**Background**
Fabrication shops weld pallet frames, racks and trailer parts up to two metres from the fixture's edge. Integrators who build cells for them need a floor-standing six-axis arc welding robot arm, complete with wire feeder and MIG torch. The controller and welding source stand in their own cabinets. We build industrial machinery in small series and plan 600 arms a year. This is a middle-priced product: cost matters, but a stopped cell costs the customer more.

**Goals**
- Reach 2,009 mm from the base axis to the wrist centre.
- Carry 10 kg, torch and mount included, with its centre of gravity up to 100 mm ahead of the mounting face and 80 mm off its axis.
- Top speeds, from the base outward: 195, 175, 180, 400, 400 and 600°/s.
- Turn at least 300° about the base, to serve stations on both sides.
- Return the wire tip to within ±0.2 mm.
- Keep the wrist body, without torch cable, under 200 mm wide, so that it follows the torch into frames.
- Let the three largest motors be changed on site without parting a joint.

**Constraints**
- At most 300 kg with the welding equipment.
- Hold its pose under load when power fails. The first three axes need positive ends of travel.
- IP54, among spatter, grinding dust and splashes. Welding current must stay out of the arm.
- Existing pedestals: four M16 threads on a 290 mm square, and two 12 mm pins midway along opposite sides of it.
- Tool face: ISO 9409-1-50-4-M6.
- The controller feeds 200 V three-phase servo motors through cables with one 16B and one 10B heavy-duty hood; their inserts may be chosen.
- No tooling that needs thousands of parts a year to pay back. Fitters assemble by hand, with a hoist.

## Design

## What two metres of reach asks of each axis

The shoulder stands 150 mm ahead of the base axis. The upper arm is 720 mm long. The forearm runs 1,128 mm from an elbow offset of 160 mm. Reach is 150 + 720 + √(160² + 1,128²) = 2,009 mm.

The tool face lies 116 mm from the wrist centre, so the load's lever about J5 is √(216² + 80²) = 230 mm, or 22.6 N m. The head adds 1 to 2 N m. About J6 it is 98 N × 0.08 m = 8 N m.

For J2, stretched level, I sum estimated masses times levers: 10 kg at 2.07 m, 4 at 1.9, 18 at 1.4, 34 at 0.7 and 46 at 0.3. That gives about 900 N m; I allow 1,000 for hoses and harness. J3 sees about 320 N m. J1 holds no weight but swings about 150 kg m².

## Where the weight and the motors go

| Choice | Taken | Alternative | Why it loses |
|---|---|---|---|
| Upper arm | One arm beside the elbow | Fork round the elbow | Elbow, J3 drive and one arm are already 390 mm wide; a second 92 mm arm makes over 480 mm |
| J5 and J6 motors | In the wrist | In the elbow, with nested shafts | Inside J4's 36 mm bore the inner shaft is about a 20 × 2 mm steel tube; 0.9 m long without a middle bearing, it whirls near 3,800 rpm, and J6 needs 4,700 when J5 runs against it |
| J6 drive | Geared through J5 | Motor in the head | The motor alone is 105 mm long, and its cables would cross J5 |
| Wire feeder | On the elbow | On the turret | At least 0.7 m more liner to push wire through |

Each choice has a price. The side-mounted arm is twisted by about 66 kg × 9.81 × 0.207 m = 130 N m, so its shank is a hollow box, 124 × 84 mm with 8 mm walls, broken by one 54 × 100 mm hatch and a 22 mm hole for a tie post. The wrist motors weigh 2.85 kg and cost J2 about 46 N m, 4 % of its rating. The 5.1 kg feeder costs about 33 N m with the elbow upright.

## Six drives against their loads

| Axis | Motor stall, N m | Ratio | Torque before losses, N m | Axis rating, N m | Holding load, N m | Top speed, °/s |
|---|---|---|---|---|---|---|
| J1 | 12 | 120 | 1,441 | 980 | 0 | 200 |
| J2 | 12 | 135 | 1,620 | 1,225 | 1,000 | 178 |
| J3 | 4 | 132 | 527 | 400 | 320 | 182 |
| J4 | 1.3 | 73 | 95 | 60 | 24 | 409 |
| J5 | 1.3 | 38 | 50 | 30 | 24 | 787 |
| J6 | 0.65 | 37 | 24 | 16 | 8 | 812 |

J1 reaches full speed in 150 × 3.4 / 980 = 0.5 s at rated torque.

J1 to J3 use cycloidal reducers whose own angular contact bearings carry the next link. J1 and J3 are driven through spur pairs, which frees their centres for cables. J4 has a hollow strain wave unit, again beside its motor.

Spring-applied brakes hold without current. J2's gives 22 × 135 = 2,970 N m at the joint, J3's about 1,050 and J5's about 50.

## Two gear trains inside a 180 mm wrist

The two 60 mm square wrist motors have their axes 61.5 mm apart. Each drives a hypoid pinion through spur gears. The J6 ring gear, 60 mm across, nests inside the J5 ring gear's 70 mm bore, so both trains share one cheek. A bevel pair takes J6 on to the tool flange.

J5's 8° lead angle passes about 70 % and its spur gears about 96 %, so 1.3 N m at the motor gives about 33 N m at the joint. A crossed roller bearing, 50 × 80 × 13, carries the head in the gear cheek. A light ball bearing steadies it in the other.

J5 also turns J6 by 28/70 of its own angle. At 400°/s that takes 160°/s from J6 in one direction. Two equal spur gears of 25 teeth would give J6 750°/s and leave 590, so the motor's gear has 26 teeth and the pinion's 24: 750 × 26/24 − 160 = 652°/s, for 8 % less torque and one more kind of gear.

The flange is hollow, with a 50 mm bore. A 16 mm adapter brings it to the ISO face. Its front 7 mm are turned down to the standard's 63 mm rim, on which some tools centre. The heads of its M4 screws reach out to 56 + 7 = 63 mm and would foul a tool's recess, so they end where the rim begins; a 12 mm disc would leave only 3 mm of rim ahead of them. The 4 mm more cost J5 0.4 N m. The screws' own recesses reach out to 56 + 8 = 64 mm and notch the rim, but leave about five sixths of it to centre on.

## Iron near the base, aluminium from the elbow on

At 600 a year patterns pay and dies do not. Castings have 1.5° draft and mostly 3 mm of machining stock. Ductile iron is over twice as stiff as aluminium, and near the base its weight has a short lever. An iron forearm tube of the same section would weigh about 6 kg more and load J2 with some 70 N m. The aluminium tube is about 106 mm across at its root, with walls of about 8 mm.

| Pieces | Material | Process |
|---|---|---|
| Base, turret, upper arm | Ductile iron | Cored sand casting, milled |
| Elbow housing, forearm, wrist housing | A356 | Cored sand casting, machined |
| Elbow nose, J3 gear case, wrist covers | A356 | Sand casting, machined |
| J4 gear case, pinion carrier, motor bracket, head, torch arm and clamp | 6061-T6 | Milled |
| Adapter, tie posts | 6061-T6 | Turned, drilled |
| Spur gears | 16MnCr5 | Turned, hobbed, case hardened, ground in the bore or pilot |
| Cable tubes, J4 hub, J5 sleeve, spacers | C45 | Turned; tubes and sleeve have hardened, ground seal tracks |
| J6 housing | C45 | Milled and bored |
| Tool flange, drive shaft, stop pins and pegs | 42CrMo4 | Turned |
| J3 tube liner | Acetal | Turned |
| Flat covers | 5052-H32 | Laser cut |
| Rail, connector plate, brackets | S235; outrigger and long bracket S355 | Laser cut, some bent |
| Gaskets; feeder insulator | NBR; phenolic laminate | Cut to outline |

Motors, reducers, bearings, seals, the lapped hypoid and bevel sets, feeder, torch and collision sensor are bought.

## Stops that give way before the castings

On J1 and J2 a peg in a urethane sleeve meets a 28 mm steel pin. J1 makes contact at 170.5° each way. J2's peak torque of 3,060 N m at 136 mm radius pushes with 22.5 kN, 46.5 mm above the socket: about 490 MPa at the pin's root. The weight of the outstretched arm can raise that to about 650 MPa, which quenched and tempered 42CrMo4 still bears: it yields at 750 MPa in this diameter. J1's 2,450 N m at 175 mm radius gives about 315 MPa. In a full-speed crash the pin is meant to bend, and is then replaced. J3's peg meets a cast hood on its gear case.

## Thirteen cables through the joints

Six power cables, six encoder cables and a sensor cable rise through J1's 56 mm bush. A rubber boot closes the tube above. Nine cross J3 inside a 32 mm liner, and four pass J4's 30 mm tube.

J3 is the hard one: 135° each way over 397 mm is 340° a metre, or about 450 if part of the bend takes no twist. Cable rated for 360° at 11 mm across bears about 520° at the 7.6 mm used here.

J1 and J2 draw 14.3 A at stall and 34 A at peak, so they get 40 A contacts in the 16B socket. The other motors use 10 A contacts.

The welding supply stays outside, on a rail and a turret outrigger. The feeder stands on a 2 mm insulating plate, with insulating bushes round its screws.

## Building and servicing it

J1 is built upside down, so that both bolt circles are driven from above. Turned over, it receives its motor, the J2 drive and the upper arm. The elbow comes complete with its J3 reducer and J4 drive. Forearm and wrist follow, then the closed spur gear case with both wrist motors. Covers and welding equipment come last.

The J1 motor lifts out upward, J2's draws out sideways with its input gear, and J3's leaves through a side hatch. Their pinions pass the motor pilots. The arm must be propped before the J2 or J3 motor comes out, as the brake goes with it.

## Check against the brief

| Target | Verdict |
|---|---|
| Reach 2,009 mm | Met |
| 10 kg at the stated offset | Met on rated torque; J2 and J3 rest on estimated masses |
| Speeds | J1, J4 and J5 met. J2 and J3 are geared for theirs, but lifting at full stretch and top speed takes 1,000 N m × 3.05 rad/s = 3.1 kW plus losses from J2's 2.5 kW motor, and 1.0 kW plus losses from J3's 1 kW motor: a short overload, to be tested once the motors' torque curves show 7.4 and 2.4 N m plus losses near 3,950 rpm; if they don't, larger motors are needed. J6 met: 812°/s alone, and 652 when J5 runs at full speed the adverse way |
| Base turn 300° | Met: 340° |
| ±0.2 mm | To be tested; shims set the wrist's backlash |
| Wrist under 200 mm | Met: 180 mm over the gear cover's tell-tale screw |
| Motor changes | Met for J1 to J3 |
| 300 kg | 262 kg estimated; to be weighed |
| Holding without power | Met: each brake gives at least twice its axis's holding load |
| Ends of travel | J1 and J2 met at the drives' peak torque; full-speed crashes to be tested, and J3's hood too, once its strength is worked out for (1,000 + 320) N m / 0.094 m = 14 kN |
| IP54 | To be tested; gaskets, lip seals and boot are in place |
| Welding current kept out | To be tested |
| Pedestal, hoods | Met: four 18 mm holes on a 290 mm square, 12 mm pin holes midway along two opposite sides; one 16B and one 10B socket |
| Tool face | Met for screws, 31.5 mm bore and pin, and for tools that centre on the 63 mm rim with a recess less than 7 mm deep |
| Tooling and hand assembly | Met: patterns and two seal moulds, no casting dies; built with a hoist |
| Middle price | Not costed; needs quotes for 600 a year |

Weak spots still open:
- The torch cable's loop under the wrist is not tried over the wrist's travel. The controller must restrict J4 to J6 with it fitted, to limits that must be found before release.
- Folded back, the feeder passes the upper arm's hatch screws at 4.4 mm. Tolerances and sag have yet to be added up; if they use up the gap, the feeder must move inward.
- J3's 14 A peak exceeds its 10 A contacts while it accelerates; its stall current is 4.8 A. The contacts' maker must confirm the peak, or J3's phases get larger contacts.
- Heavy sections in the base, turret, elbow, forearm and wrist castings need their feeding settled with the foundry before patterns are ordered.

design.py (build123d, millimetres) builds the pieces and their assembly, and ends with product, the parts list, where each made piece names the folder of its shop programs. Part 1 of 5:

FILE: design.py
"""Long-arm six-axis arc welding robot: 2,009 mm reach, 10 kg payload, with wire feeder and MIG torch."""
import functools
import math
from types import SimpleNamespace as Sizes

from build123d import *


# In each link's frame x points forward, y to the robot's left and z up.
X, Y, Z = Vector(1, 0, 0), Vector(0, 1, 0), Vector(0, 0, 1)

# ---- Links and pose
SHOULDER_OUT, SHOULDER_UP, ARM_LENGTH = 150, 525, 720
ELBOW_OFFSET, FOREARM_LENGTH, FLANGE_OUT = 160, 1128, 100
LEAN, DROOP, ROLL, BEND, TWIST = 25, 15, 12, 83, 6  # upper arm from upright, forearm from level, J4, J5, J6
TORCH_AT, TORCH_ANGLE, TORCH_TIP = (237, 124), 35, 330

# ---- Shop standards
DRAFT, BLEND, STOCK, LEAD = 1.5, 6, 3, 0.5  # castings' draft, fillets and machining stock; lead-in chamfer
SLIP, TIGHT, PILOT_PLAY = 0.04, 0.02, 0.1  # off a shaft that slips in; interference of a press fit; more room round a large pilot
PITCH = {3: 0.5, 4: 0.7, 5: 0.8, 6: 1, 8: 1.25, 10: 1.5, 12: 1.75}
CLEAR = {3: 3.4, 4: 4.5, 5: 5.5, 6: 6.6, 8: 9, 10: 11, 12: 13.5, 16: 18}
HEAD_D = {3: 5.5, 4: 7, 5: 8.5, 6: 10, 8: 13, 10: 16, 12: 18}
COUNTERBORE = {3: 6.5, 4: 8, 5: 10, 6: 11, 8: 15, 10: 18, 12: 20, 16: 34}
HEX_KEY = {3: 2.5, 4: 3, 5: 4, 6: 5, 8: 6, 10: 8, 12: 10}
KEY = {8: (2, 0.8), 10: (3, 1.2), 12: (4, 1.5), 14: (5, 2), 24: (8, 3)}  # DIN 6885 by shaft: width, height above the shaft
SHAFT_END = {8: (3, 0.02), 14: (5, 0.025), 24: (8, 0.03)}  # by motor shaft: DIN 332 end thread, interference in its gear
BEARING_GRIP, BEARING_PLAY, NIP = 0.012, 0.005, 0.2  # N7 round small bearings, h5 inside them; the gap that lets a clamp bear on a ring
COVER, GASKET, SQUEEZED, SHIM = 3, 1, 0.8, 0.5  # sheet covers; gaskets, free and fitted; shim packs as drawn
PLUG_RING, END_WASHER = (10.2, 14, 1), (4.3, 12, 1.6)  # DIN 7603 and DIN 7349
SHAFT_WASHERS = {14: (5.3, 18, 1.6), 24: (8.4, 30, 3)}  # by motor shaft
CLOSE_PLAY, ZERO_PIN = 0.02, 8  # round the two pilots that centre the J2 input gear; the setting pin for J1 and J2

# ---- Servo motors
MAIN_MOTOR = Sizes(frame=130, corner=165, flange=12, pilot=110, boss=5, pcd=145, m=8, shaft=24, seat=8, reach=38, stator=150, brake=50, encoder=38, plugs="round")
ELBOW_MOTOR = Sizes(frame=90, corner=116, flange=8, pilot=70, boss=3, pcd=100, m=6, shaft=14, seat=8, reach=26, stator=105, brake=38, encoder=28, plugs="side")
ROLL_MOTOR = Sizes(frame=60, corner=79, flange=6, pilot=50, boss=2.5, pcd=70, m=4, shaft=14, seat=13, reach=24, stator=80, brake=28, encoder=22, plugs="side")
WRIST_MOTOR = Sizes(frame=60, corner=79, flange=6, pilot=50, boss=2.5, pcd=70, m=4, shaft=8, seat=12, reach=19, stator=55, brake=28, encoder=22, plugs="rear")
BEND_MOTOR = Sizes(**{**vars(WRIST_MOTOR), "stator": 71})

# ---- Reducers: heights from the flange's seat toward the output
J1 = Sizes(od=250, flange=22, pcd=232, n=12, start=0, m=10, body=208, spigot=20, top=54, out_d=176, out=62, out_pcd=140, out_n=10, out_m=12,
           bore=72, mouth=100.1, sun=100, sun_end=32, sun_pcd=87, sun_m=5)
J2 = Sizes(od=222, flange=22, pcd=202, n=16, start=0, m=10, body=182, spigot=22, top=50, out_d=160, out=58, out_pcd=125, out_n=12, out_m=12, bore=0, mouth=43, sun=40)
J3 = Sizes(od=180, flange=27, pcd=163, n=10, start=0, m=8, body=146, spigot=5, top=50, out_d=126, out=57, out_pcd=96, out_n=8, out_m=10,
           bore=43, mouth=66.1, sun=66, sun_end=9, sun_pcd=55, sun_m=4)
J4 = Sizes(od=147, flange=11, pcd=132, n=12, start=15, m=5, body=115, spigot=32.5, top=21, out_d=97, out=25, out_pcd=72, out_n=12, out_m=5,
           bore=36, mouth=54.1, sun=54, sun_end=39.5, sun_pcd=45, sun_m=4)

# ---- Spur stages
J1_SPUR = Sizes(module=2, pinion=25, wheel=84, width=18)
J3_SPUR = Sizes(module=1.5, pinion=20, wheel=72, width=11)
J4_SPUR = Sizes(module=1.5, pinion=30, wheel=44, width=9)
J5_FIRST = Sizes(module=1, pinion=18, wheel=59, width=6)
J5_SECOND = Sizes(module=1, pinion=J5_FIRST.wheel, wheel=28, width=6)
J6_SPUR = Sizes(module=1, pinion=26, wheel=24, width=6)
for stage in (J1_SPUR, J3_SPUR, J4_SPUR, J5_FIRST, J5_SECOND, J6_SPUR):
    stage.centres, stage.ratio = stage.module * (stage.pinion + stage.wheel) / 2, stage.wheel / stage.pinion
J1_RATIO, J2_RATIO, J3_RATIO, J4_RATIO = 35.75, 135, 36.57, 50
WHEEL_PILOT, J1_PINION_HUB, J3_PINION_HUB, J3_PINION_HUB_D = 2, 14, 10, 26

# ---- Angle gears of the wrist
# The pinions lie on opposite sides of J5, so their hands are opposite: 1 is right, -1 left. r is the pinion's pitch radius.
# J5's lead angle of 8 degrees passes 70 % in grease and does not lock itself: 1.3 N m at the motor gives 33 N m at the joint.
J5_HYPOID = Sizes(starts=2, teeth=49, r=6.5, lead=5.7, hand=-1, inner=70, outer=92, tip=-30, length=16, first=4.6)
J6_HYPOID = Sizes(starts=3, teeth=48, r=5.6, lead=7.66, hand=1, inner=42, outer=60, tip=-14, length=16, first=4.01)
HYPOID_TOOTH, RING_ADDENDUM = 0.9, 0.6  # the addenda of pinions and rings
J6_BEVEL = Sizes(module=1, pinion=28, wheel=70, toe=0.81)  # toe: the share of the cone's length at which the teeth begin

# ---- Base
FOOT, FOOT_THICK, ANCHOR_SQUARE = 343, 24, 290
BASE_TOP, BASE_SEAT, BASE_REAR, J1_CARRIER_GRIP = 219, 215, -220, 22
J1_TUBE, J1_TUBE_FLANGE, J1_STOP = 70, 84, 175
J1_DRAIN, J1_DRAIN_PORT, J1_DRAIN_LEVEL = 56, [(0, 203)], -99
PLATE_IN, PLATE_OUT = BASE_REAR - SQUEEZED, BASE_REAR - SQUEEZED - 5
# A contact is y, z and its pin. The power socket's frame holds four modules, A to D, and has a leading earth contact at each end
C_PIN, D_PIN, EARTH_PIN = Sizes(d=4, tip=24, amps=40), Sizes(d=1.6, tip=24, amps=10), Sizes(d=4, tip=26)
CD_MODULE = [(y, 0, C_PIN) for y in (-10, 0, 10)] + [(y, z, D_PIN) for z in (-4.5, 4.5) for y in (-5, 5)]
DD_MODULE = [(5 * k - 12.5, z, D_PIN) for z in (-2.5, 2.5) for k in range(6)]
MODULES, MODULE_PITCH, FRAME_EARTH = {"A": CD_MODULE, "B": CD_MODULE, "C": DD_MODULE, "D": DD_MODULE}, 14.7, 36
SLOTS = {slot: MODULE_PITCH * (k - 1.5) for k, slot in enumerate(MODULES)}
POWER_CONTACTS = {f"{slot}{k}": (y, SLOTS[slot] + z, pin) for slot, module in MODULES.items() for k, (y, z, pin) in enumerate(module, 1)}
POWER_CONTACTS.update(PE1=(0, -FRAME_EARTH, EARTH_PIN), PE2=(0, FRAME_EARTH, EARTH_PIN))
SIGNAL_CONTACTS = {str(6 * row + k + 1): (5 * k - 12.5, 7 * row - 21, D_PIN) for row in range(7) for k in range(6)}
SOCKETS = {"power": Sizes(at=(74, 87), screws=103, slots=SLOTS, contacts=POWER_CONTACTS),
           "signal": Sizes(at=(8, 87), screws=83, slots={}, contacts=SIGNAL_CONTACTS)}  # heavy-duty sizes 16B and 10B
BATTERY_AT, BATTERY_EYE, FUSE_AT = (-66, 87), (-66, 104), (-40, 128)  # y, z on the connector plate
PLATE_EARTH, BASE_EARTH = (-28, 46), (70, 10)
PLATE_HOLES = [(y, z) for y in (-99, -33, 33, 99) for z in (28, 146)]
for shell in SOCKETS.values():
    shell.holes = [(u, v * shell.screws / 2) for u in (-16, 16) for v in (-1, 1)]
SOCKET_HOLES = [(shell.at[0] + u, shell.at[1] + v) for shell in SOCKETS.values() for u, v in shell.holes]
BATTERY_HOLES = [(BATTERY_AT[0], BATTERY_AT[1] + dz) for dz in (-39, 39)]

# ---- Turret
TURRET_SEAT, TURRET_ROOF, TURRET_PAD = BASE_SEAT + J1.out, 328, 348
DRUM_R, DRUM_BACK, DRUM_FLOOR, DRUM_FACE = 130, -15, 6, 105
COLLAR_D, COLLAR_FIT, COLLAR_TOP = 78, 80, 364
EYE_SEAT, EYES = 668, [(SHOULDER_OUT + x, 45) for x in (-32, 32)]  # for two DIN 580 M12 eye bolts, which come out once the robot is bolted down

# ---- Stops
# A peg in a urethane sleeve meets a pin; both stand in sockets. The pin holds the drive's peak torque, and bends to take up a crash at full speed.
J2_STOP, J2_PEG_ANGLE, J2_STOP_ANGLES = 136, 112, (225.5, 298.5)
PIN_D, PIN_PROUD, PIN_SUNK, PIN_GRIP = 28, 53, 45, 63
PEG_D, PEG_SUNK, BUFFER_D, BUFFER_LENGTH = 22, 26, 30, 15

# ---- Upper arm
ARM_IN, ARM_OUT, ARM_PARTING, ARM_FLOOR = 160, 252, 207, 178
SHANK_IN, SHANK_OUT, SHANK_HALF, SHANK_EDGE, ARM_WALL = 165, 249, 62, 14, 8
HUB_R, HEAD_R, HUB_COVER_D, HEAD_COVER_D, COVER_SEAT = 115, 106, 198, 178, 245
J3_STOP, J3_STOP_ANGLE, J3_TUBE_SEAT = 94, 325, ARM_IN + 6
HATCH_AT, HATCH_SEAT, HATCH_HOLES = 350, ARM_IN + 3, [(x, z) for x in (-35, 35) for z in (295, 405)]  # the feeder swings past its cover
RAIL_X, RAIL_WIDTH, RAIL_THICK, RAIL_ENDS, RAIL_SCREWS = -15, 64, 6, (180, 838), (215, 400, 580)
CLAMPS_AT, CLAMP_OUT, STRAP_AT, BUNDLE_D, TORCH_CABLE_D = ((457, 90), (762, 125)), 52, 529, 34, 40  # clamps: height and angle
ARM_EARTH, ARM_EARTH_FACE, ARM_POST_AT, ARM_POST_SEAT = (-5, 368), 242.5, (0, 588), SHANK_IN + 2

# ---- Elbow
ELBOW_FRONT, ELBOW_REAR, ELBOW_SIDE, ELBOW_TOP = 92, -105, 76, 284
J3_PAD, J3_SEAT, J3_FLOOR, HOOD_END, J3_TUBE, J3_TUBE_FLANGE = 69, 106, 85, 156, 42, 54
POINTER_SEAT, POINTER_THICK, POINTER_HOLES = 109, 6, [(-13, 146), (13, 146)]
MOTOR_HATCH, MOTOR_HATCH_HOLES = -138, [(x, z) for x in (-59, 0, 59) for z in (10, 71, 132) if x or z != 71]
J4_SEAT, J4_BACK, J4_FLOOR, J4_TUBE, NOSE_END = 113, 52, 60, 35.05, 140
FRONT_HOLES = [(y, z) for y in (-119, -28, 63) for z in (-15, 62)]
REAR_HOLES = [(-86, 0), (56, 0), (-88, 112), (58, 112), (-88, 204), (58, 232), (-15, -11), (-24, 261)]
NOSE_HOLES = [(s * y, z) for s in (-1, 1) for y, z in ((64, 90), (92, 155), (88, 218), (40, 268))]
NOSE_DOWELS, NOSE_TOOLING = [(-92, 186), (92, 186)], [(s * y, z) for s in (-1, 1) for y, z in ((92, 171), (67, 243))]
FRONT_TOOLING, REAR_TOOLING = [(-45, 81), (0, 81), (35, 81)], [(-89, 34), (59, 150), (57, 195)]  # the nose and the rear gasket close them
J4_CASE_HOLES = [(y, ELBOW_OFFSET + z) for y in (-58, 58) for z in (-38, 42)]
SIGHT_AT, SIGHT_D = (12, 35), 25
FEEDER_SEAT = [(x, y) for x in (-80, -20) for y in (2, 34)]
FEEDER_FEET = [(x, y) for x in (-110, -20) for y in (120, 142)]
FEEDER = Sizes(x=(-122, 4), y=(10, 152), z=(294, 416), outlet=(35, 358), inlet=(127, 342), wire=(35, 358), signal=(70, 318), sheet=4, insulator=2)
TOOL_SOCKET_AT, J3_POST_AT, J3_POST_SEAT = (-42, 190), (0, -74), -27

# ---- Forearm, along J4 from the elbow
HUB_FACE, FOREARM_END = 152, 684
ROOT_D, ROOT_PCD, ROOT_FLANGE, JOINT_D, JOINT_PCD, JOINT_FLANGE, FOREARM_BORE = 130, 118, 12, 116, 104, 10, 88
JOINT_ANGLES = [a + d for a in (45, 135, 225, 315) for d in (-8, 8)]
HOLDER_AT, HOLDER_OUT, HOLDER_ANGLE, POST_AT, POST_SCREWS, FOREARM_PAD = 396, 62, 138, 628, 32, 53

# ---- Wrist, from its centre
NEAR_FACE, NEAR_OUT, FAR_FACE, FAR_OUT, THROAT, THROAT_DEPTH = 60, 71, -80, -104, 42, 110
NEAR_R, NEAR_END, NEAR_HALF, FAR_R, FAR_END, FAR_HALF = 35, -226, 43, 58, -286, 47
NEAR_HOLES = [(x, s * z) for s in (-1, 1) for x, z in ((-108, 36), (-190, 37))]
FAR_HOLES = [(53, 0), (-280, 0), *((x, s * z) for s in (-1, 1) for x, z in ((22, 48), (-40, 48), (-120, 42), (-190, 42), (-260, 42)))]
J5_BEARING_AT, J5_BEARING_OUT, J5_RETAINER_PCD, SLEEVE_PCD = -49, -62, 87, 40
SLEEVE_JOURNAL, SLEEVE_TRACK, SLEEVE_FACE = 50 - 0.01, 56, 59
SLEEVE_ANGLES, SLEEVE_DOWEL_ANGLES = (72, *range(120, 241, 24), 288), (96, 264)
J5_FLOOR, J5_RING_AT, BEVEL_BEARINGS = J5_BEARING_OUT + NIP, 2 * SHIM - J5_BEARING_OUT, (38, 54)
BEVEL_HEAD_BEARING, BEVEL_BEARING = (15, 32, 9), (15, 28, 7)
SLEEVE_SEATS = [d - BEARING_GRIP for _, d, _ in (BEVEL_HEAD_BEARING, BEVEL_BEARING)]
CARRIER_SEAT, CARRIER_OUT, CARRIER_FRONT, CARRIER_WING, CARRIER_BACK = -63, -99, -52, -119, -128
J5_PINION_BEARING, J5_PINION_BEARINGS, J5_GEAR_SEAT = (15, 32, 9), (CARRIER_FRONT - 9, CARRIER_BACK), 10
PINION_BEARING, PINION_BEARINGS = (12, 24, 6), (CARRIER_FRONT - 6, CARRIER_BACK)
J5_TAIL, J6_TAIL = CARRIER_BACK - 7, CARRIER_BACK - 15
CARRIER_HALF, CARRIER_CORNER = 36, 8
BULKHEAD = Sizes(at=-110, width=14, gap=0.5, cord=3, groove=(4, 2.4))  # the land round the carrier, and its O-ring
J5_MOTOR_AT = Vector(-148, -2.5, 0)
DRIVE_SHAFT_Y, J5_PINION_Y = J5_MOTOR_AT.Y - J5_FIRST.centres, -81
J5_PINION = (J5_PINION_Y, math.sqrt(J5_SECOND.centres ** 2 - (DRIVE_SHAFT_Y - J5_PINION_Y) ** 2))  # y and hypoid offset
J6_MOTOR_AT, J6_PINION, WRIST_MOTOR_RING = Vector(-156, -64, 0), (-84, -15), 40
CARRIER_HOLES, CARRIER_DOWELS = [(-70, 0), (-98, 0)], [(-58, -2), (-84, 0)]  # x, z
FRAME_HOLES, FRAME_DOWELS = [(-95, 2), (-64, -31), (-62, 31), (-17, -28), (-17, 28), (12, -28), (12, 28)], [(-3, -28), (-3, 28)]  # y, z
FRAME_GRIP, SPUR_PORT, SPUR_PORT_LEVEL = 12, [(CARRIER_BACK - 8, 0)], 29
HEAD_SIZE, HEAD_BACK, HEAD_FACE, HEAD_SEAT, J6_END = 80, -98, 34, 38, 82
WRIST_BORE, FLANGE_D, FLANGE_PCD, J6_JOURNAL, J6_BEARING_AT = 50, 64, 56, 55, 48
J6_NUT_AT, FLANGE_END, GEAR_SEAT, DOG_WIDTH, DOG_LENGTH = 39, 22, 53.5, 8, 6
J6_HOLES = [(u, v) for u in (-33.5, 33.5) for v in (-33.5, 33.5)]
LINER_D, LINER_SEAL = 54, (70, 8)
J6_FOOT = HEAD_FACE + 2 * NIP  # the housing stands off the head, so that it clamps the outer rings even if both are 0.15 under their width
ADAPTER, RIM_AT, SENSOR_LENGTH, SENSOR_PCD, STUB_PCD = 16, 9, 76, 50, 26  # the adapter's 63 rim begins where its screw heads end
TORCH_D, CLAMP_HALF, CLAMP_LENGTH, SADDLE_BACK, TORCH_PAD = 46, 35, 46, 36, 12
CLAMP_HOLES, CLAMP_WINDOW = [(y, z) for y in (-29, 29) for z in (-16, 16)], (20, 9)  # the window: length, and depth in each half

# ---- Frames of the links
BASE = Rot(0, 0, -90)
UPPER = BASE * Pos(SHOULDER_OUT, 0, SHOULDER_UP) * Rot(0, LEAN, 0)
ELBOW = UPPER * Pos(0, 0, ARM_LENGTH) * Rot(0, DROOP - LEAN, 0)
FORE = ELBOW * Pos(0, 0, ELBOW_OFFSET) * Rot(ROLL, 0, 0)
TUBE = FORE * Rot(HOLDER_ANGLE - 90, 0, 0)
WRIST = FORE * Pos(FOREARM_LENGTH, 0, 0)
HEAD = WRIST * Rot(0, BEND, 0)
TOOL = HEAD * Rot(TWIST, 0, 0)
TORCH_ON_TOOL = Pos(*TORCH_AT, 0) * Rot(0, 0, -TORCH_ANGLE) * Plane.YZ.location  # z toward the arc, x away from J6
TORCH = TOOL * TORCH_ON_TOOL


# ======== Places
def spot(axis, level, u=0, v=0):
    """The point at that level along an axis; u and v are the two other coordinates, in the order x, y, z."""
    return Vector(level, u, v) if axis.X else Vector(u, level, v) if axis.Y else Vector(u, v, level)


def spots(axis, level, pattern):
    return [spot(axis, level, u, v) for u, v in pattern]


def polar(radius, angles, centre=(0, 0)):
    return [(centre[0] + radius * math.cos(math.radians(a)), centre[1] + radius * math.sin(math.radians(a))) for a in angles]


def bolt_circle(pcd, count, start=0, centre=(0, 0)):
    return polar(pcd / 2, [start + 360 * k / count for k in range(count)], centre)


def seat(out, level, u=0, v=0):
    """The place of a piece whose z axis points along out."""
    return Plane(spot(out, level, u, v), spot(out, 0, 1, 0), out).location


def seats(frame, out, level, pattern=((0, 0),)):
    return [frame * seat(out, level, u, v) for u, v in pattern]


def meshed(driver, stage, centre, out):
    """The place of a stage's wheel, turned so that its gaps meet the teeth of the pinion at driver."""
    line = centre - driver.position
    line -= out * line.dot(out)
    lag = math.degrees(math.atan2(Plane(driver).x_dir.cross(line).dot(out), Plane(driver).x_dir.dot(line)))
    return Plane(centre, -line, out).location * Rot(0, 0, (180 + lag * stage.pinion) / stage.wheel)


# ======== Outlines and bodies
def rounded(u0, u1, v0, v1, r):
    """The corner circles of a rounded rectangle."""
    return [(u0 + r, v0 + r, r), (u1 - r, v0 + r, r), (u1 - r, v1 - r, r), (u0 + r, v1 - r, r)]


def cornered(points):
    """The corner circles of an anticlockwise polygon of (u, v, radius)."""
    circles = []
    for k, (u, v, r) in enumerate(points):
        back, ahead = ((Vector(*points[i % len(points)][:2]) - Vector(u, v)).normalized() for i in (k - 1, k + 1))
        centre = Vector(u, v) + (back + ahead).normalized() * r / math.sin(math.acos(back.dot(ahead)) / 2)
        circles.append((centre.X, centre.Y, math.copysign(r, ahead.cross(back).Z)))
    return circles


def inset(circles, by):
    return [(u, v, r - by) for u, v, r in circles]


def outline(circles, axis, level):
    """Arcs and tangents laid anticlockwise round circles (u, v, r) like a belt; a negative r is a hollow."""
    if len(circles) == 1:
        return Wire.make_circle(circles[0][2], Plane(seat(axis, level, *circles[0][:2])))
    normals = [math.atan2(b[1] - a[1], b[0] - a[0]) - math.acos((a[2] - b[2]) / math.dist(a[:2], b[:2])) for a, b in zip(circles, circles[1:] + circles[:1])]

    def rim(circle, angle):
        return spot(axis, level, circle[0] + circle[2] * math.cos(angle), circle[1] + circle[2] * math.sin(angle))

    edges = []
    for k, circle in enumerate(circles):
        first, last = normals[k - 1], normals[k]
        swept = (last - first) % math.tau if circle[2] > 0 else -((first - last) % math.tau)
        edges.append(Edge.make_three_point_arc(rim(circle, first), rim(circle, first + swept / 2), rim(circle, last)))
        edges.append(Edge.make_line(rim(circle, last), rim(circles[(k + 1) % len(circles)], last)))
    return Wire(edges)


def prism(circles, axis, start, end):
    return Solid.extrude(Face(outline(circles, axis, start)), spot(axis, end - start))


def drafted(circles, axis, start, parting, end, edges=(0, 0)):
    """A cast body: widest at the parting, with draft toward both ends, whose edges are rounded."""
    slope = math.tan(math.radians(DRAFT))
    levels = list(dict.fromkeys((start, parting, end)))
    body = Solid.make_loft([outline(inset(circles, abs(level - parting) * slope), axis, level) for level in levels], ruled=True)
    for level, radius in zip((start, end), edges):
        if radius:
            body = body.fillet(radius, [e for e in body.edges() if abs((e @ 0.5).dot(axis) - level) < 1e-4])
    return body


def contour(profile):
    """Lines (a, b) and arcs (a, middle, b) in (r, z) round corners (d, z); a third number is a chamfer, or if negative a radius."""
    corners, runs = [Vector(c[0] / 2, c[1]) for c in profile], []
    for k, corner in enumerate(corners):
        back, ahead = (corners[k - 1] - corner).normalized(), (corners[(k + 1) % len(corners)] - corner).normalized()
        size = profile[k][2] if len(profile[k]) > 2 else 0
        if size < 0:
            half = math.acos(back.dot(ahead)) / 2
            leg, rise = -size / math.tan(half), -size / math.sin(half) + size
            runs.append([corner + back * leg, corner + (back + ahead).normalized() * rise, corner + ahead * leg])
        else:
            runs.append([corner + back * size, corner + ahead * size] if size else [corner])
    steps = [step for run, after in zip(runs, runs[1:] + runs[:1]) for step in (run, [run[-1], after[0]]) if len(step) > 1]
    return [[(p.X, p.Y) for p in step] for step in steps]


def revolved(profile, axis=Z, centre=(0, 0)):
    steps = [[spot(axis, z, centre[0] + r, centre[1]) for r, z in step] for step in contour(profile)]
    section = Face(Wire([Edge.make_line(*s) if len(s) == 2 else Edge.make_three_point_arc(*s) for s in steps]))
    return Solid.revolve(section, 360, Axis(spot(axis, 0, *centre), axis))


def sleeve(bore, d, start, end, edge=0):
    """The profile of a plain ring, or of a rod if it has no bore."""
    return [(bore, start, edge * bool(bore)), (d, start, edge), (d, end, edge), (bore, end, edge * bool(bore))]


def rods(d, axis, start, end, pattern=((0, 0),)):
    return [prism([(u, v, d / 2)], axis, start, end) for u, v in pattern]


# ======== Features. Each works on the piece being built and is noted with it, for the programs and the thread lists.
NOTED, FEATURES = [], {}


def piece(build):
    @functools.cache
    @functools.wraps(build)
    def make(*sizes):
        NOTED.append([])
        part = build(*sizes)
        FEATURES[id(part)] = NOTED.pop()
        return part
    return make


def note(kind, **sizes):
    NOTED[-1].append(Sizes(kind=kind, **sizes))


def remove(bodies):
    add(bodies, mode=Mode.SUBTRACT)


def sink(profile, out, level, pattern):
    cutter = revolved(profile)
    remove([cutter.moved(seat(out, level, u, v)) for u, v in pattern])


def cast(skin, *rooms):
    """The casting as poured: the skin less its core, whose prints stand out of it."""
    core = (rooms[0].fuse(*rooms[1:]) if rooms[1:] else rooms[0]) if rooms else None
    note("cast", skin=skin, core=core)
    if rooms:
        remove(core)


def turned(profile, axis=Z):
    note("turned", profile=profile, axis=axis)
    add(revolved(profile, axis))


def profiled(circles, axis, start, end):
    """A block or sheet that is cut round its outline."""
    note("profiled", circles=circles, axis=axis, start=start, end=end)
    add(prism(circles, axis, start, end))


def faced(out, level):
    note("faced", out=out, level=level)
    remove(Solid.make_cylinder(2000, 100, Plane(seat(out, level))))


def pocket(circles, out, level, depth, tool=20, above=0):
    """A pocket, window or pad; above: how much stock may stand over its mouth."""
    note("pocket", circles=circles, out=out, level=level, depth=depth, tool=tool, above=above)
    way = sum(out)
    remove(prism(circles, out, level + way * above, level - way * depth))


def bored(out, level, d, depth, centre=(0, 0), fit=False, above=0, cored=0):
    """A round pocket; a fit is finished to size, with a lead-in. cored: the hole that is there before."""
    note("bored", out=out, level=level, d=d, depth=depth, centre=centre, fit=fit, above=above, cored=cored)
    mouth = [(d, -LEAD), (d + 2 * LEAD, 0), (0, 0)] if fit else [(d, above), (0, above)]
    sink([(0, -depth), (d, -depth), *mouth], out, level, [centre])


def bossed(circles, out, level, height, spread):
    """A boss left standing on a face, which is cleared so far round it."""
    note("bossed", circles=circles, out=out, level=level, height=height, spread=spread)
    ends = level, level + sum(out) * height
    remove(prism(inset(circles, -spread), out, *ends) - prism(circles, out, *ends))


def grooved(circles, out, level, width):
    """A groove all round a boss, down to that outline; level is its lower flank."""
    note("grooved", circles=circles, out=out, level=level, width=width)
    ends = level, level + sum(out) * width
    remove(prism(inset(circles, -5), out, *ends) - prism(circles, out, *ends))


def trough(out, level, floor, x, length, half, r):
    """A seat along x, open at both ends, with round corners at its floor."""
    note("trough", out=out, level=level, floor=floor, x=x, length=length, half=half, r=r)
    remove(prism(rounded(*sorted((floor, level + sum(out) * 2 * r)), -half, half, r), X, x - length / 2, x + length / 2))


def zero_mark(out, level, radii, angle, depth, centre=(0, 0), width=2.5):
    """One of two notches that line up at an axis's zero. They find the motor's turn, and its encoder gives the rest"""
    ends = [polar(r, [angle], centre)[0] for r in radii]
    note("scribed", out=out, level=level, pattern=ends, depth=depth, d=width)
    remove(prism([(*end, width / 2) for end in ends], out, level, level - sum(out) * depth))


def screw_thread(d, pitch, start, end, male=True):
    """Along z; it is entered at start."""
    note("thread", d=d, pitch=pitch, start=start, end=end, male=male)


def drill_point(d):
    return d / 2 / math.tan(math.radians(70))


def drilled(out, level, pattern, d, depth, above=0):
    note("drilled", out=out, level=level, pattern=pattern, d=d, depth=depth, above=above)
    sink([(0, -depth - drill_point(d)), (d, -depth), (d, above), (0, above)], out, level, pattern)


def reamed(out, level, pattern, d, depth):
    core = round(d, 1) - 0.2
    note("reamed", out=out, level=level, pattern=pattern, d=d, core=core, depth=depth, above=0)
    sink([(0, -depth - 1 - drill_point(core)), (core, -depth - 1), (core, -depth), (d, -depth), (d, 0), (0, 0)], out, level, pattern)


def spotfaced(out, level, pattern, d, above):
    note("spotfaced", out=out, level=level, pattern=pattern, d=d, depth=0, above=above)
    sink(sleeve(0, d, 0, above), out, level, pattern)


def screw_holes(out, level, pattern, m, grip, sunk=0):
    """Clearance holes under heads that bear at that level, sunk so deep."""
    if sunk:
        spotfaced(out, level, pattern, COUNTERBORE[m], sunk)
    drilled(out, level, pattern, CLEAR[m], grip + 0.3)


def tapped(out, level, pattern, m, depth, pitch=None):
    pitch = pitch or PITCH[m]
    core, deep = m - pitch, depth + 2 * pitch
    note("tapped", out=out, level=level, pattern=pattern, d=m, depth=depth, pitch=pitch, core=core, deep=deep, above=0)
    sink([(0, -deep - drill_point(core)), (core, -deep), (core, -depth), (m, -depth), (m, 0), (0, 0)], out, level, pattern)


def tooling_holes(out, level, pattern, depth, d=6.6):
    """Drilled in a jig, for the screws that hold the piece on the mill."""
    note("jigged", way=-out, places=spots(out, level, pattern), d=d, depth=depth)
    sink([(0, -depth - 0.3 * d), (d, -depth), (d, 0), (0, 0)], out, level, pattern)


def grease_port(out, level, pattern, wall):
    """M10x1 for a DIN 908 plug."""
    tapped(out, level, pattern, 10, min(wall + 2, 12), pitch=1)
    if wall > 13:
        drilled(out, level, pattern, 9, wall + 1)


def pierced(axis, level, pattern, d):
    """Holes through a sheet."""
    remove(rods(d, axis, level - 10, level + 10, pattern))


def keyway(d, start, end):
    width, top = KEY[d][0], d / 2 + KEY[d][1] + 0.2
    note("keyway", width=width, top=top, start=start, end=end)
    remove(Solid.make_box(top, width, end - start, Plane((0, -width / 2, start))))


def fitted_key(d, start, end):
    """The key that a bought shaft comes with."""
    add(Solid.make_box(d / 2 + KEY[d][1], KEY[d][0] - TIGHT, end - start, Plane((0, (TIGHT - KEY[d][0]) / 2, start))))


def involute(base, r):
    angle = math.acos(min(base / r, 1))
    return math.tan(angle) - angle


def tooth_gap(module, teeth, backlash):
    """The gap between two involute teeth of 20 degrees, on +x."""
    pitch = module * teeth / 2
    base, root, over = pitch * math.cos(math.radians(20)), pitch - 1.25 * module, pitch + 1.1 * module

    def flank(r, side):
        angle = side * ((math.pi * module / 2 + backlash) / (2 * pitch) + involute(base, r) - involute(base, pitch))
        return Vector(r * math.cos(angle), r * math.sin(angle))

    foot = max(base, root)
    edges = [Edge.make_line(flank(r, -1), flank(r, 1)) for r in (root, over + module)]
    for side in (-1, 1):
        edges.append(Edge.make_three_point_arc(*(flank(r, side) for r in (foot, (foot + over) / 2, over))))
        edges += [Edge.make_line(flank(a, side), flank(b, side)) for a, b in ((root, foot), (over, over + module)) if b > a]
    return Wire(edges)


def cut_teeth(gap, teeth):
    """The first tooth stands on +x."""
    remove([gap.moved(Rot(0, 0, 360 * (k + 0.5) / teeth)) for k in range(teeth)])


def hobbed(module, teeth, start, end):
    backlash = 0.06 * module
    note("hobbed", module=module, teeth=teeth, start=start, end=end, backlash=backlash)
    cut_teeth(Solid.extrude(Face(tooth_gap(module, teeth, backlash)), Z * (end - start)).moved(Pos(0, 0, start)), teeth)


def threads(part):
    features = FEATURES[id(part)]
    return ([{"male": False, "d": f.d, "pitch": f.pitch, "from": p, "to": p - f.out * f.depth} for f in features if f.kind == "tapped" for p in spots(f.out, f.level, f.pattern)]
            + [{"male": f.male, "d": f.d, "pitch": f.pitch, "from": Z * f.start, "to": Z * f.end} for f in features if f.kind == "thread"])


def case_holes(unit, centre=(0, 0)):
    return bolt_circle(unit.pcd, unit.n, unit.start, centre)


def output_holes(unit, centre=(0, 0)):
    return bolt_circle(unit.out_pcd, unit.out_n, 0, centre)


def motor_holes(motor, centre=(0, 0)):
    return bolt_circle(motor.pcd, 4, 45, centre)


def motor_seat(motor, out, level, centre, thread):
    bored(out, level, motor.pilot, motor.boss + 0.5, centre, fit=True)
    tapped(out, level, motor_holes(motor, centre), motor.m, thread)


def pair(centre, angle=0, pitch=14):
    """The two screws of a bracket."""
    return polar(pitch / 2, (angle, angle + 180), centre)


# ======== The cast links
SHOULDER, ARM_HEAD, J4_AXIS = (SHOULDER_OUT, SHOULDER_UP), (0, ARM_LENGTH), (0, ELBOW_OFFSET)
J1_MOTOR_AT, J3_MOTOR_AT, J4_MOTOR_AT = (-J1_SPUR.centres, 0), (0, J3_SPUR.centres), (0, ELBOW_OFFSET + J4_SPUR.centres)
ARM_PEGS = [*polar(J2_STOP, [J2_PEG_ANGLE]), *polar(J3_STOP, [J3_STOP_ANGLE], ARM_HEAD)]
J3_LONG_HOLES, J3_SHORT_HOLES = [h for h in case_holes(J3) if h[1] < 60], [h for h in case_holes(J3) if h[1] > 60]  # the short ones lie over the motor
J2_PINS = polar(J2_STOP, J2_STOP_ANGLES, SHOULDER)
J1_PIN, J1_PEG, TURRET_TOOLING = [(-J1_STOP, 0)], [(J1_STOP, 0)], polar(139, (80, 225, 315))
J1_ZERO, J2_ZERO = polar(139, [135]), 120  # the setting pin passes through both links at the axis's zero
J3_DOWELS, J4_PORTS = polar(J3.pcd / 2, (18, 234)), polar(34, (28, 225), J4_AXIS)
J3_PAD_OUTLINE = [(0, 0, 34), (38, 31, 8), (38, 107, 8), (-38, 107, 8), (-38, 31, 8)]
ROOT_DOWEL, JOINT_DOWEL_ANGLE = polar(ROOT_PCD / 2, [120]), 90
ROOT_HOLES = polar(ROOT_PCD / 2, [a + d for a in range(75, 360, 90) for d in (-12, 0, 12)])
BASE_TOOLING = bolt_circle(J1.out_pcd, 5, 18)
LEVELLING_HOLES = [(u * 105, v * 152) for u in (-1, 1) for v in (-1, 1)]
ANCHORS = [(u * ANCHOR_SQUARE / 2, v * ANCHOR_SQUARE / 2) for u in (-1, 1) for v in (-1, 1)]
J1_PORTS, J1_PORT_LEVEL, J2_PORTS, J3_PORT, J3_PORT_LEVEL = [(-12, -76), (52, -58)], 341, polar(92, (60, 270), SHOULDER), [(92, -25)], 87
PLATE_OUTLINE, BASE_WINDOW = rounded(-106, 106, 20, 154, 8), rounded(-90, 94, 36, 138, 12)
HATCH_OUTLINE, HATCH_WINDOW = rounded(-43, 43, HATCH_AT - 64, HATCH_AT + 64, 10), rounded(-27, 27, HATCH_AT - 50, HATCH_AT + 50, 12)
FRONT_OUTLINE, FRONT_WINDOW = rounded(-129, 72, -25, 72, 6), rounded(-110, 52, -8, 54, 14)
RISER_BRACKET, SIDE_BRACKET, PLATE_BRACKET, REAR_BRACKET, ROLL_BRACKET = (50, 560), (-37, 104), (-50, 72), (-26, 66), (7, 118)
RISER_TIE, RISER_SHEET = (-6, 600), 4
OUTRIGGER_HOLES, OUTRIGGER_END, OUTRIGGER_ANGLE, OUTRIGGER_THICK = [(x, y) for x in (-121, -65) for y in (90, 132)], (-170, 400), 0, 10


def pin_sockets(out, level, pattern):
    for centre in pattern:
        bored(out, level, PIN_D, PIN_SUNK, centre, fit=True)
    tapped(out, level - PIN_SUNK, pattern, 8, 14.5)


def peg_sockets(out, level, pattern):
    for centre in pattern:
        bored(out, level, PEG_D, PEG_SUNK, centre, fit=True)


def post_seat(out, level, centre, angle=0):
    bored(out, level, 52, 0, centre, above=5)
    bored(out, level, 22, 16, centre)
    tapped(out, level, pair(centre, angle, POST_SCREWS), 4, 8.5)


@piece
def make_base():
    """Square foot, round neck and connector box"""
    with BuildPart() as base:
        add(drafted(rounded(-FOOT / 2, FOOT / 2, -FOOT / 2, FOOT / 2, 26), Z, -STOCK, -STOCK, FOOT_THICK, (0, 5)))
        add(revolved([(0, 10), (292, 10), (214, 84, -110), (200, BASE_TOP + STOCK), (0, BASE_TOP + STOCK)]))
        fillet(base.edges(Select.NEW), BLEND)
        add(drafted(rounded(BASE_REAR - 5.8, -50, -122, 122, 18), Z, -STOCK, -STOCK, 166, (0, 12)))
        fillet(base.edges(Select.NEW), BLEND)
        add(drafted(rounded(BASE_REAR + 0.5, -70, -44, 44, 20), Z, 155, 155, BASE_TOP + STOCK - 0.5))  # buttress: 29 of metal round the stop pin, which bends first
        add(drafted([(-62, 62, 15), (*J1_ZERO[0], 16)], Z, 100, 100, BASE_TOP + STOCK - 0.5))
        rib = Solid.make_loft([outline([(90, 0, 10), (172, 0, 10)], Z, 15), outline([(90, 0, 6), (95, 0, 6)], Z, 140)], ruled=True)
        add([rib.moved(Rot(0, 0, angle)) for angle in (45, 135, 225, 315)])
        cast(base.part,
             revolved([(0, -40), (216, -40), (222, -STOCK), (220, 36, -20), (182, 80, -60), (170, 191, -6), (58, 191), (52, 250), (0, 250)]),
             drafted(rounded(BASE_REAR + 14, -60, 20, 152, 16), Y, -98, 0, 98, (10, 10)))
        tooling_holes(Z, FOOT_THICK, LEVELLING_HOLES, FOOT_THICK + STOCK + 1)
        faced(-Z, 0)
        tapped(-Z, 0, LEVELLING_HOLES, 8, FOOT_THICK + 3)
        drilled(-Z, 0, ANCHORS, CLEAR[16], FOOT_THICK + 1)
        reamed(-Z, 0, [(0, -ANCHOR_SQUARE / 2), (0, ANCHOR_SQUARE / 2)], 12, 14)
        faced(Z, BASE_TOP)
        bored(Z, BASE_TOP, J1.out_d + PILOT_PLAY, BASE_TOP - BASE_SEAT, fit=True, cored=50)
        bored(Z, BASE_SEAT, J1_TUBE_FLANGE, 4, fit=True, cored=50)
        bored(Z, BASE_SEAT - 4, J1_TUBE - 6, 22, cored=50)
        drilled(Z, BASE_SEAT, output_holes(J1), CLEAR[J1.out_m], J1_CARRIER_GRIP + 2)
        spotfaced(-Z, BASE_SEAT - J1_CARRIER_GRIP, output_holes(J1), COUNTERBORE[J1.out_m], 3)
        drilled(Z, BASE_SEAT, [(0, -J1_DRAIN)], 6, BASE_SEAT - J1_DRAIN_PORT[0][1])
        spotfaced(-Y, J1_DRAIN_LEVEL, J1_DRAIN_PORT, 18, 4)
        grease_port(-Y, J1_DRAIN_LEVEL, J1_DRAIN_PORT, 3 - J1_DRAIN_LEVEL - J1_DRAIN)
        reamed(Z, BASE_TOP, J1_ZERO, ZERO_PIN, 12)
        pin_sockets(Z, BASE_TOP, J1_PIN)
        drilled(Z, BASE_SEAT, BASE_TOOLING, CLEAR[6], 24)
        spotfaced(Z, FOOT_THICK - 2, ANCHORS, COUNTERBORE[16], 4)
        faced(-X, BASE_REAR)
        pocket(BASE_WINDOW, -X, BASE_REAR, 22)
        tapped(-X, BASE_REAR, PLATE_HOLES, 5, 9.5)
        tapped(-X, BASE_REAR, [BASE_EARTH], 6, 12.5)
    return base.part


@piece
def make_turret():
    """J1 gear chamber, motor pad, neck and shoulder drum"""
    with BuildPart() as turret:
        add(revolved([(0, 260), (306, 260), (306, 312, -24), (236, 356), (0, 356)]))
        add(drafted(rounded(-170, 170, TURRET_SEAT - 6, 346, 8), Y, -160, 0, 160), mode=Mode.INTERSECT)
        add(drafted(rounded(-180, -38, 318, TURRET_PAD + 4, 8), Y, -70, 0, 70, (4, 4)))
        add(drafted(rounded(-140, 20, 318, J1_PORT_LEVEL + 6.5, 8), Y, 0, 0, 148, (0, 4)))  # pad of the outrigger and the side bracket
        neck = [(74, 306, 18), (128, 312, 24), (*J2_PINS[1], 34), (*SHOULDER, DRUM_R + 1), (*J2_PINS[0], 34), (20, 360, -36)]
        add(drafted(neck, Y, DRUM_BACK - STOCK, 0, DRUM_FACE + STOCK, (9, 7)))
        add(drafted(rounded(110, J1_STOP + 28, TURRET_SEAT - 5, 340, 8), Y, -30, 0, 30, (4, 4)))  # lug of the stop peg
        add(drafted(rounded(SHOULDER_OUT - 54, SHOULDER_OUT + 54, 625, EYE_SEAT + 3, 8), Y, -8, 0, 70, (4, 4)))  # pad of the eye bolts
        remove(drafted([(86, 366, 12), (150, 366, 12), (142, 376, 12), (84, 392, 12)], Y, 10, DRUM_FACE + 5, DRUM_FACE + 5, (6, 0)))
        cast(turret.part,
             revolved([(0, 235), (200, 235), (200, 294, -4), (172, 294, -4), (172, TURRET_ROOF - STOCK, -5), (64, TURRET_ROOF - STOCK), (64, 352), (0, 352)])
             & drafted(rounded(-120, 120, 238, 351, 6), Y, -110, 0, 110),
             revolved([(0, -45), (56, -45), (60, 0), (60, DRUM_FLOOR), (224, DRUM_FLOOR, -10), (220, 72, -10), (174, 72), (170, 140), (0, 140)], Y, SHOULDER))
        faced(-Z, TURRET_SEAT)
        bored(-Z, TURRET_SEAT, J1.body + PILOT_PLAY, J1.spigot + 1, fit=True, cored=168)
        bored(-Z, TURRET_SEAT + J1.spigot + 1, 180, TURRET_ROOF - TURRET_SEAT - J1.spigot - 1, cored=60)
        bored(-Z, TURRET_ROOF, 90, 10, fit=True, cored=60)
        bored(-Z, TURRET_ROOF + 10, COLLAR_FIT, 11, cored=60)
        tapped(-Z, TURRET_SEAT, case_holes(J1), J1.m, 15.5)
        tooling_holes(-Z, TURRET_SEAT - 6, TURRET_TOOLING, 66)
        reamed(-Z, TURRET_SEAT, J1_ZERO, ZERO_PIN, 60)
        peg_sockets(-Z, TURRET_SEAT, J1_PEG)
        spotfaced(Z, EYE_SEAT, EYES, 32, 4)
        tapped(Z, EYE_SEAT, EYES, 12, 23.5)
        pocket(rounded(-200, -30, -90, 90, 21), Z, TURRET_PAD, 0, tool=40, above=4)
        motor_seat(MAIN_MOTOR, Z, TURRET_PAD, J1_MOTOR_AT, 15)
        bored(Z, TURRET_PAD - 5.5, 58, 41.5, J1_MOTOR_AT)
        spotfaced(Z, J1_PORT_LEVEL, J1_PORTS, 18, 6)
        grease_port(Z, J1_PORT_LEVEL, J1_PORTS, 14)
        pocket(rounded(-152, -10, 73, 160, 11), Z, J1_PORT_LEVEL, 0, above=8)
        drilled(Z, J1_PORT_LEVEL, J1_ZERO, CLEAR[ZERO_PIN], 5)
        tapped(Z, J1_PORT_LEVEL, OUTRIGGER_HOLES, 8, 14)
        tapped(Z, J1_PORT_LEVEL, pair(SIDE_BRACKET, 90), 5, 10)
        pocket(rounded(-10, 310, 347, 690, 21), Y, DRUM_FACE, 0, tool=40, above=STOCK)
        pocket(rounded(-10, 310, 356, 690, 21), -Y, DRUM_BACK, 0, tool=40, above=STOCK)
        bored(Y, DRUM_FACE, J2.body + CLOSE_PLAY, 36, SHOULDER, fit=True, cored=168)
        tapped(Y, DRUM_FACE, case_holes(J2, SHOULDER), J2.m, 16)
        pin_sockets(Y, DRUM_FACE, J2_PINS)
        reamed(Y, DRUM_FACE, polar(J2_ZERO, [0], SHOULDER), ZERO_PIN, 12)
        bored(Y, DRUM_FLOOR, MAIN_MOTOR.pilot + CLOSE_PLAY, DRUM_FLOOR - DRUM_BACK + STOCK + 1, SHOULDER, fit=True, cored=54)
        tapped(-Y, DRUM_BACK, motor_holes(MAIN_MOTOR, SHOULDER), MAIN_MOTOR.m, 15)
        grease_port(-Y, DRUM_BACK, J2_PORTS, 22)
        tapped(-Y, DRUM_BACK, pair(RISER_BRACKET, 90), 5, 10)
    return turret.part


ARM_OUTLINE = [(0, 0, HUB_R - 3), (SHANK_HALF + 1200, 360, -1200), (SHANK_HALF + 90, 580, -90), (*ARM_HEAD, HEAD_R - 4),
               (-SHANK_HALF - 90, 580, -90), (-SHANK_HALF - 1200, 360, -1200)]
ARM_TOOLING = bolt_circle(70, 4, 45) + bolt_circle(J3.out_pcd, 4, 22.5, ARM_HEAD)

@piece
def make_upper_arm():
    """A hollow shank between two cupped hubs."""
    low, high = ARM_IN - STOCK, ARM_OUT + STOCK
    hubs = (((0, 0), HUB_R, HUB_COVER_D, J2), (ARM_HEAD, HEAD_R, HEAD_COVER_D, J3))
    with BuildPart() as arm:
        add(drafted(ARM_OUTLINE, Y, SHANK_IN, ARM_PARTING, SHANK_OUT, (SHANK_EDGE, SHANK_EDGE)))
        for centre, r, _, _ in hubs:
            add(revolved([(0, low), (2 * r - 3, low, -7), (2 * r, ARM_PARTING), (2 * r - 3, high, -9), (0, high)], Y, centre))
            fillet(arm.edges(Select.NEW), BLEND)
        add(drafted(rounded(-45, 45, HATCH_AT - 66, HATCH_AT + 66, 12), Y, HATCH_SEAT - STOCK, 170, 170))
        fillet(arm.edges(Select.NEW), 4)
        add([drafted([(RAIL_X, z, 20)], Y, 244, 244, high) for z in RAIL_SCREWS])
        add([drafted([(*peg, r)], Y, low, ARM_PARTING, ARM_PARTING + 4, (0, 3)) for peg, r in zip(ARM_PEGS, (27, 21))])  # bosses of the stop pegs
        add(drafted([(J2_ZERO - 14, 0, 14), (J2_ZERO, 0, 11)], Y, low, ARM_PARTING, ARM_PARTING + 4, (0, 3)))
        room = drafted(inset(ARM_OUTLINE, ARM_WALL), Y, SHANK_IN + ARM_WALL, ARM_PARTING, SHANK_OUT - ARM_WALL, (6, 6))
        room -= [revolved([(0, 160), (2 * r + 70, 160), (2 * r + 30, ARM_FLOOR + 2), (0, ARM_FLOOR + 2)], Y, centre) for centre, r, _, _ in hubs]
        room -= [revolved([(0, 234), (2 * r, 234), (2 * r + 30, 250), (0, 250)], Y, centre) for centre, r, _, _ in hubs]
        room -= [drafted([(*peg, 25)], Y, ARM_IN, ARM_IN, ARM_IN + PEG_SUNK + 6, (0, 5)) for peg in ARM_PEGS]
        room -= drafted(HATCH_OUTLINE, Y, ARM_IN, ARM_IN, HATCH_SEAT + 13, (0, 2))  # keeps the hatch's screw holes blind
        cast(arm.part, room, *(revolved([(0, 130), (28, 130), (32, 200), (d - 26, 200), (d - 25, ARM_PARTING), (d - 29, 280), (0, 280)], Y, centre)
                               for centre, _, d, _ in hubs))
        tooling_holes(-Y, low, ARM_TOOLING, 25)
        tooling_holes(-Y, low, ARM_TOOLING, 11, d=16)
        faced(-Y, ARM_IN)
        faced(Y, ARM_OUT)
        for centre, _, d, unit in hubs:
            bored(-Y, ARM_IN, unit.out_d + PILOT_PLAY, 3, centre, fit=True, cored=26)
            bored(Y, ARM_OUT, d + 1, ARM_OUT - COVER_SEAT, centre, cored=d - 32)
            screw_holes(Y, ARM_FLOOR, output_holes(unit, centre), unit.out_m, 15, sunk=4)
            tapped(Y, COVER_SEAT, bolt_circle(d - 13, 6, 0, centre), 5, 8.5)
        bored(-Y, ARM_IN + 3, J3_TUBE_FLANGE, 3, ARM_HEAD, fit=True, cored=26)
        bored(-Y, J3_TUBE_SEAT, 46, 3, ARM_HEAD, cored=26)
        bored(-Y, J3_TUBE_SEAT + 3, J3_TUBE, 13, ARM_HEAD, cored=26)
        peg_sockets(-Y, ARM_IN, ARM_PEGS)
        reamed(-Y, ARM_IN, [(J2_ZERO, 0)], ZERO_PIN, ARM_PARTING + 5 - ARM_IN)
        zero_mark(-Y, ARM_IN, (HEAD_R - 3, HEAD_R + 2), 90, 6, ARM_HEAD)
        pocket(inset(HATCH_OUTLINE, -12), -Y, HATCH_SEAT, 0, above=STOCK)
        pocket(HATCH_WINDOW, -Y, HATCH_SEAT, 15)
        tapped(-Y, HATCH_SEAT, HATCH_HOLES, 5, 8.5)
        post_seat(-Y, ARM_POST_SEAT, ARM_POST_AT, 90)
        tapped(Y, ARM_OUT, [(RAIL_X, z) for z in RAIL_SCREWS], 8, 14)
        spotfaced(-Y, ARM_EARTH_FACE, [ARM_EARTH], 20, 3)
        tapped(Y, SHANK_OUT, [ARM_EARTH], 5, 10)
    return arm.part


ELBOW_SECTION = [(-126, -21, 8), (ELBOW_SIDE - 3, -21, 8), (ELBOW_SIDE + 11, 124, -6), (94, 152, 16), (88, 212, 22), (42, 261, 22),
                 (-42, 261, 22), (-86, 212, 22), (-120, 98, -12), (-126, 70, 8)]
REAR_WINDOW = [(-68, 10, 12), (38, 10, 12), (26, 228, 24), (-26, 230, 22), (-60, 198, 20)]
REAR_OUTLINE, MOTOR_HATCH_OUTLINE = inset(REAR_WINDOW, -17), rounded(-67, 67, 2, 140, 6)
ELBOW_ROOM = [(-116, -12, 9), (50, -12, 9), (72, 132, -13), (90, 160, 11), (88, 211, 14), (42, 256, 14), (-42, 256, 14), (-86, 211, 14),
              (-120, 98, -20), (-116, 62, 9)]


@piece
def make_elbow_housing():
    """An eight-sided barrel on J4 over the box of the J3 motor."""
    with BuildPart() as housing:
        add(drafted(ELBOW_SECTION, X, ELBOW_REAR - STOCK, 0, ELBOW_FRONT + STOCK, (4, 0)))
        add(revolved([(0, 52), (150, 56), (184, 60, -6), (184, ELBOW_SIDE + 2), (0, ELBOW_SIDE + 5.5)], Y))
        add(drafted(rounded(-12, 48, 272, ELBOW_TOP + 5, 5), X, -96, 0, 40))  # feeder seat
        add(drafted(rounded(MOTOR_HATCH - 5, -90, -1, 143, 5), X, -68, 0, 68))  # the J3 motor comes out through this rim
        cast(housing.part,
             drafted(ELBOW_ROOM, X, ELBOW_REAR + 12, 0, ELBOW_FRONT - 16, (4, 4)),
             drafted([(-37, 123, 34), (37, 123, 34), (59, 204, 17), (24, 243, 19), (-24, 243, 19), (-59, 204, 17)], X, 40, 40, ELBOW_FRONT + 35),
             drafted(FRONT_WINDOW, X, 0, 0, ELBOW_FRONT + 35),
             drafted(rounded(MOTOR_HATCH - 35, -80, 19, 123, 8), X, -51, 0, 51, (5, 5)),
             drafted(REAR_WINDOW, X, ELBOW_REAR - 35, 0, 0))
        for out, level, pattern in ((X, ELBOW_FRONT + STOCK, FRONT_TOOLING), (-X, ELBOW_REAR - STOCK, REAR_TOOLING)):
            tooling_holes(out, level, pattern, 22)
        faced(X, ELBOW_FRONT)
        tapped(X, ELBOW_FRONT, FRONT_HOLES, 5, 9.5)
        tapped(X, ELBOW_FRONT, NOSE_HOLES, 8, 19)
        reamed(X, ELBOW_FRONT, NOSE_DOWELS, 6 - TIGHT, 8)
        faced(-X, ELBOW_REAR)
        tapped(-X, ELBOW_REAR, REAR_HOLES, 5, 9.5)
        pocket(rounded(-135, 125, -125, 124, 11), Y, ELBOW_SIDE, 0, above=8)
        pocket(rounded(-47, 47, 22, 120, 11), Y, ELBOW_SIDE, 22)
        bored(Y, ELBOW_SIDE, 38, 22)
        pocket(inset(J3_PAD_OUTLINE, -3), Y, ELBOW_SIDE, ELBOW_SIDE - J3_PAD + 1)
        tapped(Y, ELBOW_SIDE, J3_LONG_HOLES, J3.m, 22)
        reamed(Y, ELBOW_SIDE, J3_DOWELS, 8 - TIGHT, 10)
        faced(-Y, MOTOR_HATCH)
        tapped(-Y, MOTOR_HATCH, MOTOR_HATCH_HOLES, 5, 9.5)
        faced(Z, ELBOW_TOP)
        tapped(Z, ELBOW_TOP, FEEDER_SEAT, 6, 10)
        post_seat(-Z, J3_POST_SEAT, J3_POST_AT, 90)
    return housing.part


@piece
def make_j3_gear_case():
    """Carries the J3 reducer and motor; its hood is the lug that the J3 buffer meets."""
    with BuildPart() as case:
        start = ELBOW_SIDE - STOCK
        add(drafted([(0, 0, 96), (66, 87, -10), (44, 111, 12), (-44, 111, 12), (-66, 87, -10)], Y, start, start, J3_SEAT + 2, (0, 2)))
        add(drafted([(46, 82, 7), (42, 108, 11), (-42, 108, 11), (-46, 82, 7), (0, 0, -86)], Y, 100, 100, HOOD_END, (0, 4)))
        add(drafted(inset(J3_PAD_OUTLINE, -STOCK), Y, J3_PAD - STOCK, start, start))  # keeps the motor's screw holes blind
        remove(drafted([(0, 0, 55)], Y, J3_FLOOR + STOCK, 115, 115, (3, 0)))
        cast(case.part)
        faced(-Y, J3_PAD)
        bossed(J3_PAD_OUTLINE, -Y, ELBOW_SIDE, ELBOW_SIDE - J3_PAD, 66)
        reamed(-Y, ELBOW_SIDE, J3_DOWELS, 8, 11)
        motor_seat(ELBOW_MOTOR, -Y, J3_PAD, J3_MOTOR_AT, 10)
        bored(-Y, J3_PAD + 3.5, 36, 29, J3_MOTOR_AT)  # blind, so that the seat of the reducer's O-ring stays whole
        bored(-Y, J3_PAD, 55, 7, fit=True)
        pocket(rounded(-65, 65, 137, HOOD_END + 12, 11), Z, POINTER_SEAT, 0, above=11)
        tapped(Z, POINTER_SEAT, POINTER_HOLES, 5, 8.5)
        bored(Y, J3_SEAT, J3.od + 3, 0, above=HOOD_END - J3_SEAT, cored=104)
        bored(Y, J3_SEAT, J3.body + PILOT_PLAY, J3.spigot + 0.5, fit=True, cored=104)
        bored(Y, J3_SEAT - 5.5, 116, J3_SEAT - 5.5 - J3_FLOOR)
        bored(Y, J3_FLOOR, J3_TUBE + 2, J3_FLOOR - J3_PAD - 6)
        screw_holes(-Y, ELBOW_SIDE, J3_LONG_HOLES, J3.m, J3_SEAT - ELBOW_SIDE)
        tapped(Y, J3_SEAT, J3_SHORT_HOLES, J3.m, 16)
        for out in (X, -X):
            spotfaced(out, J3_PORT_LEVEL * out.X, J3_PORT, 18, 10)
            grease_port(out, J3_PORT_LEVEL * out.X, J3_PORT, 38)
    return case.part


NOSE_OUTLINE = [(-58, 92, 17), (58, 92, 17), (88, 142, 18), (86, 212, 20), (42, 261, 20), (-42, 261, 20), (-86, 212, 20), (-88, 142, 18)]
NOSE_GRIP = 12
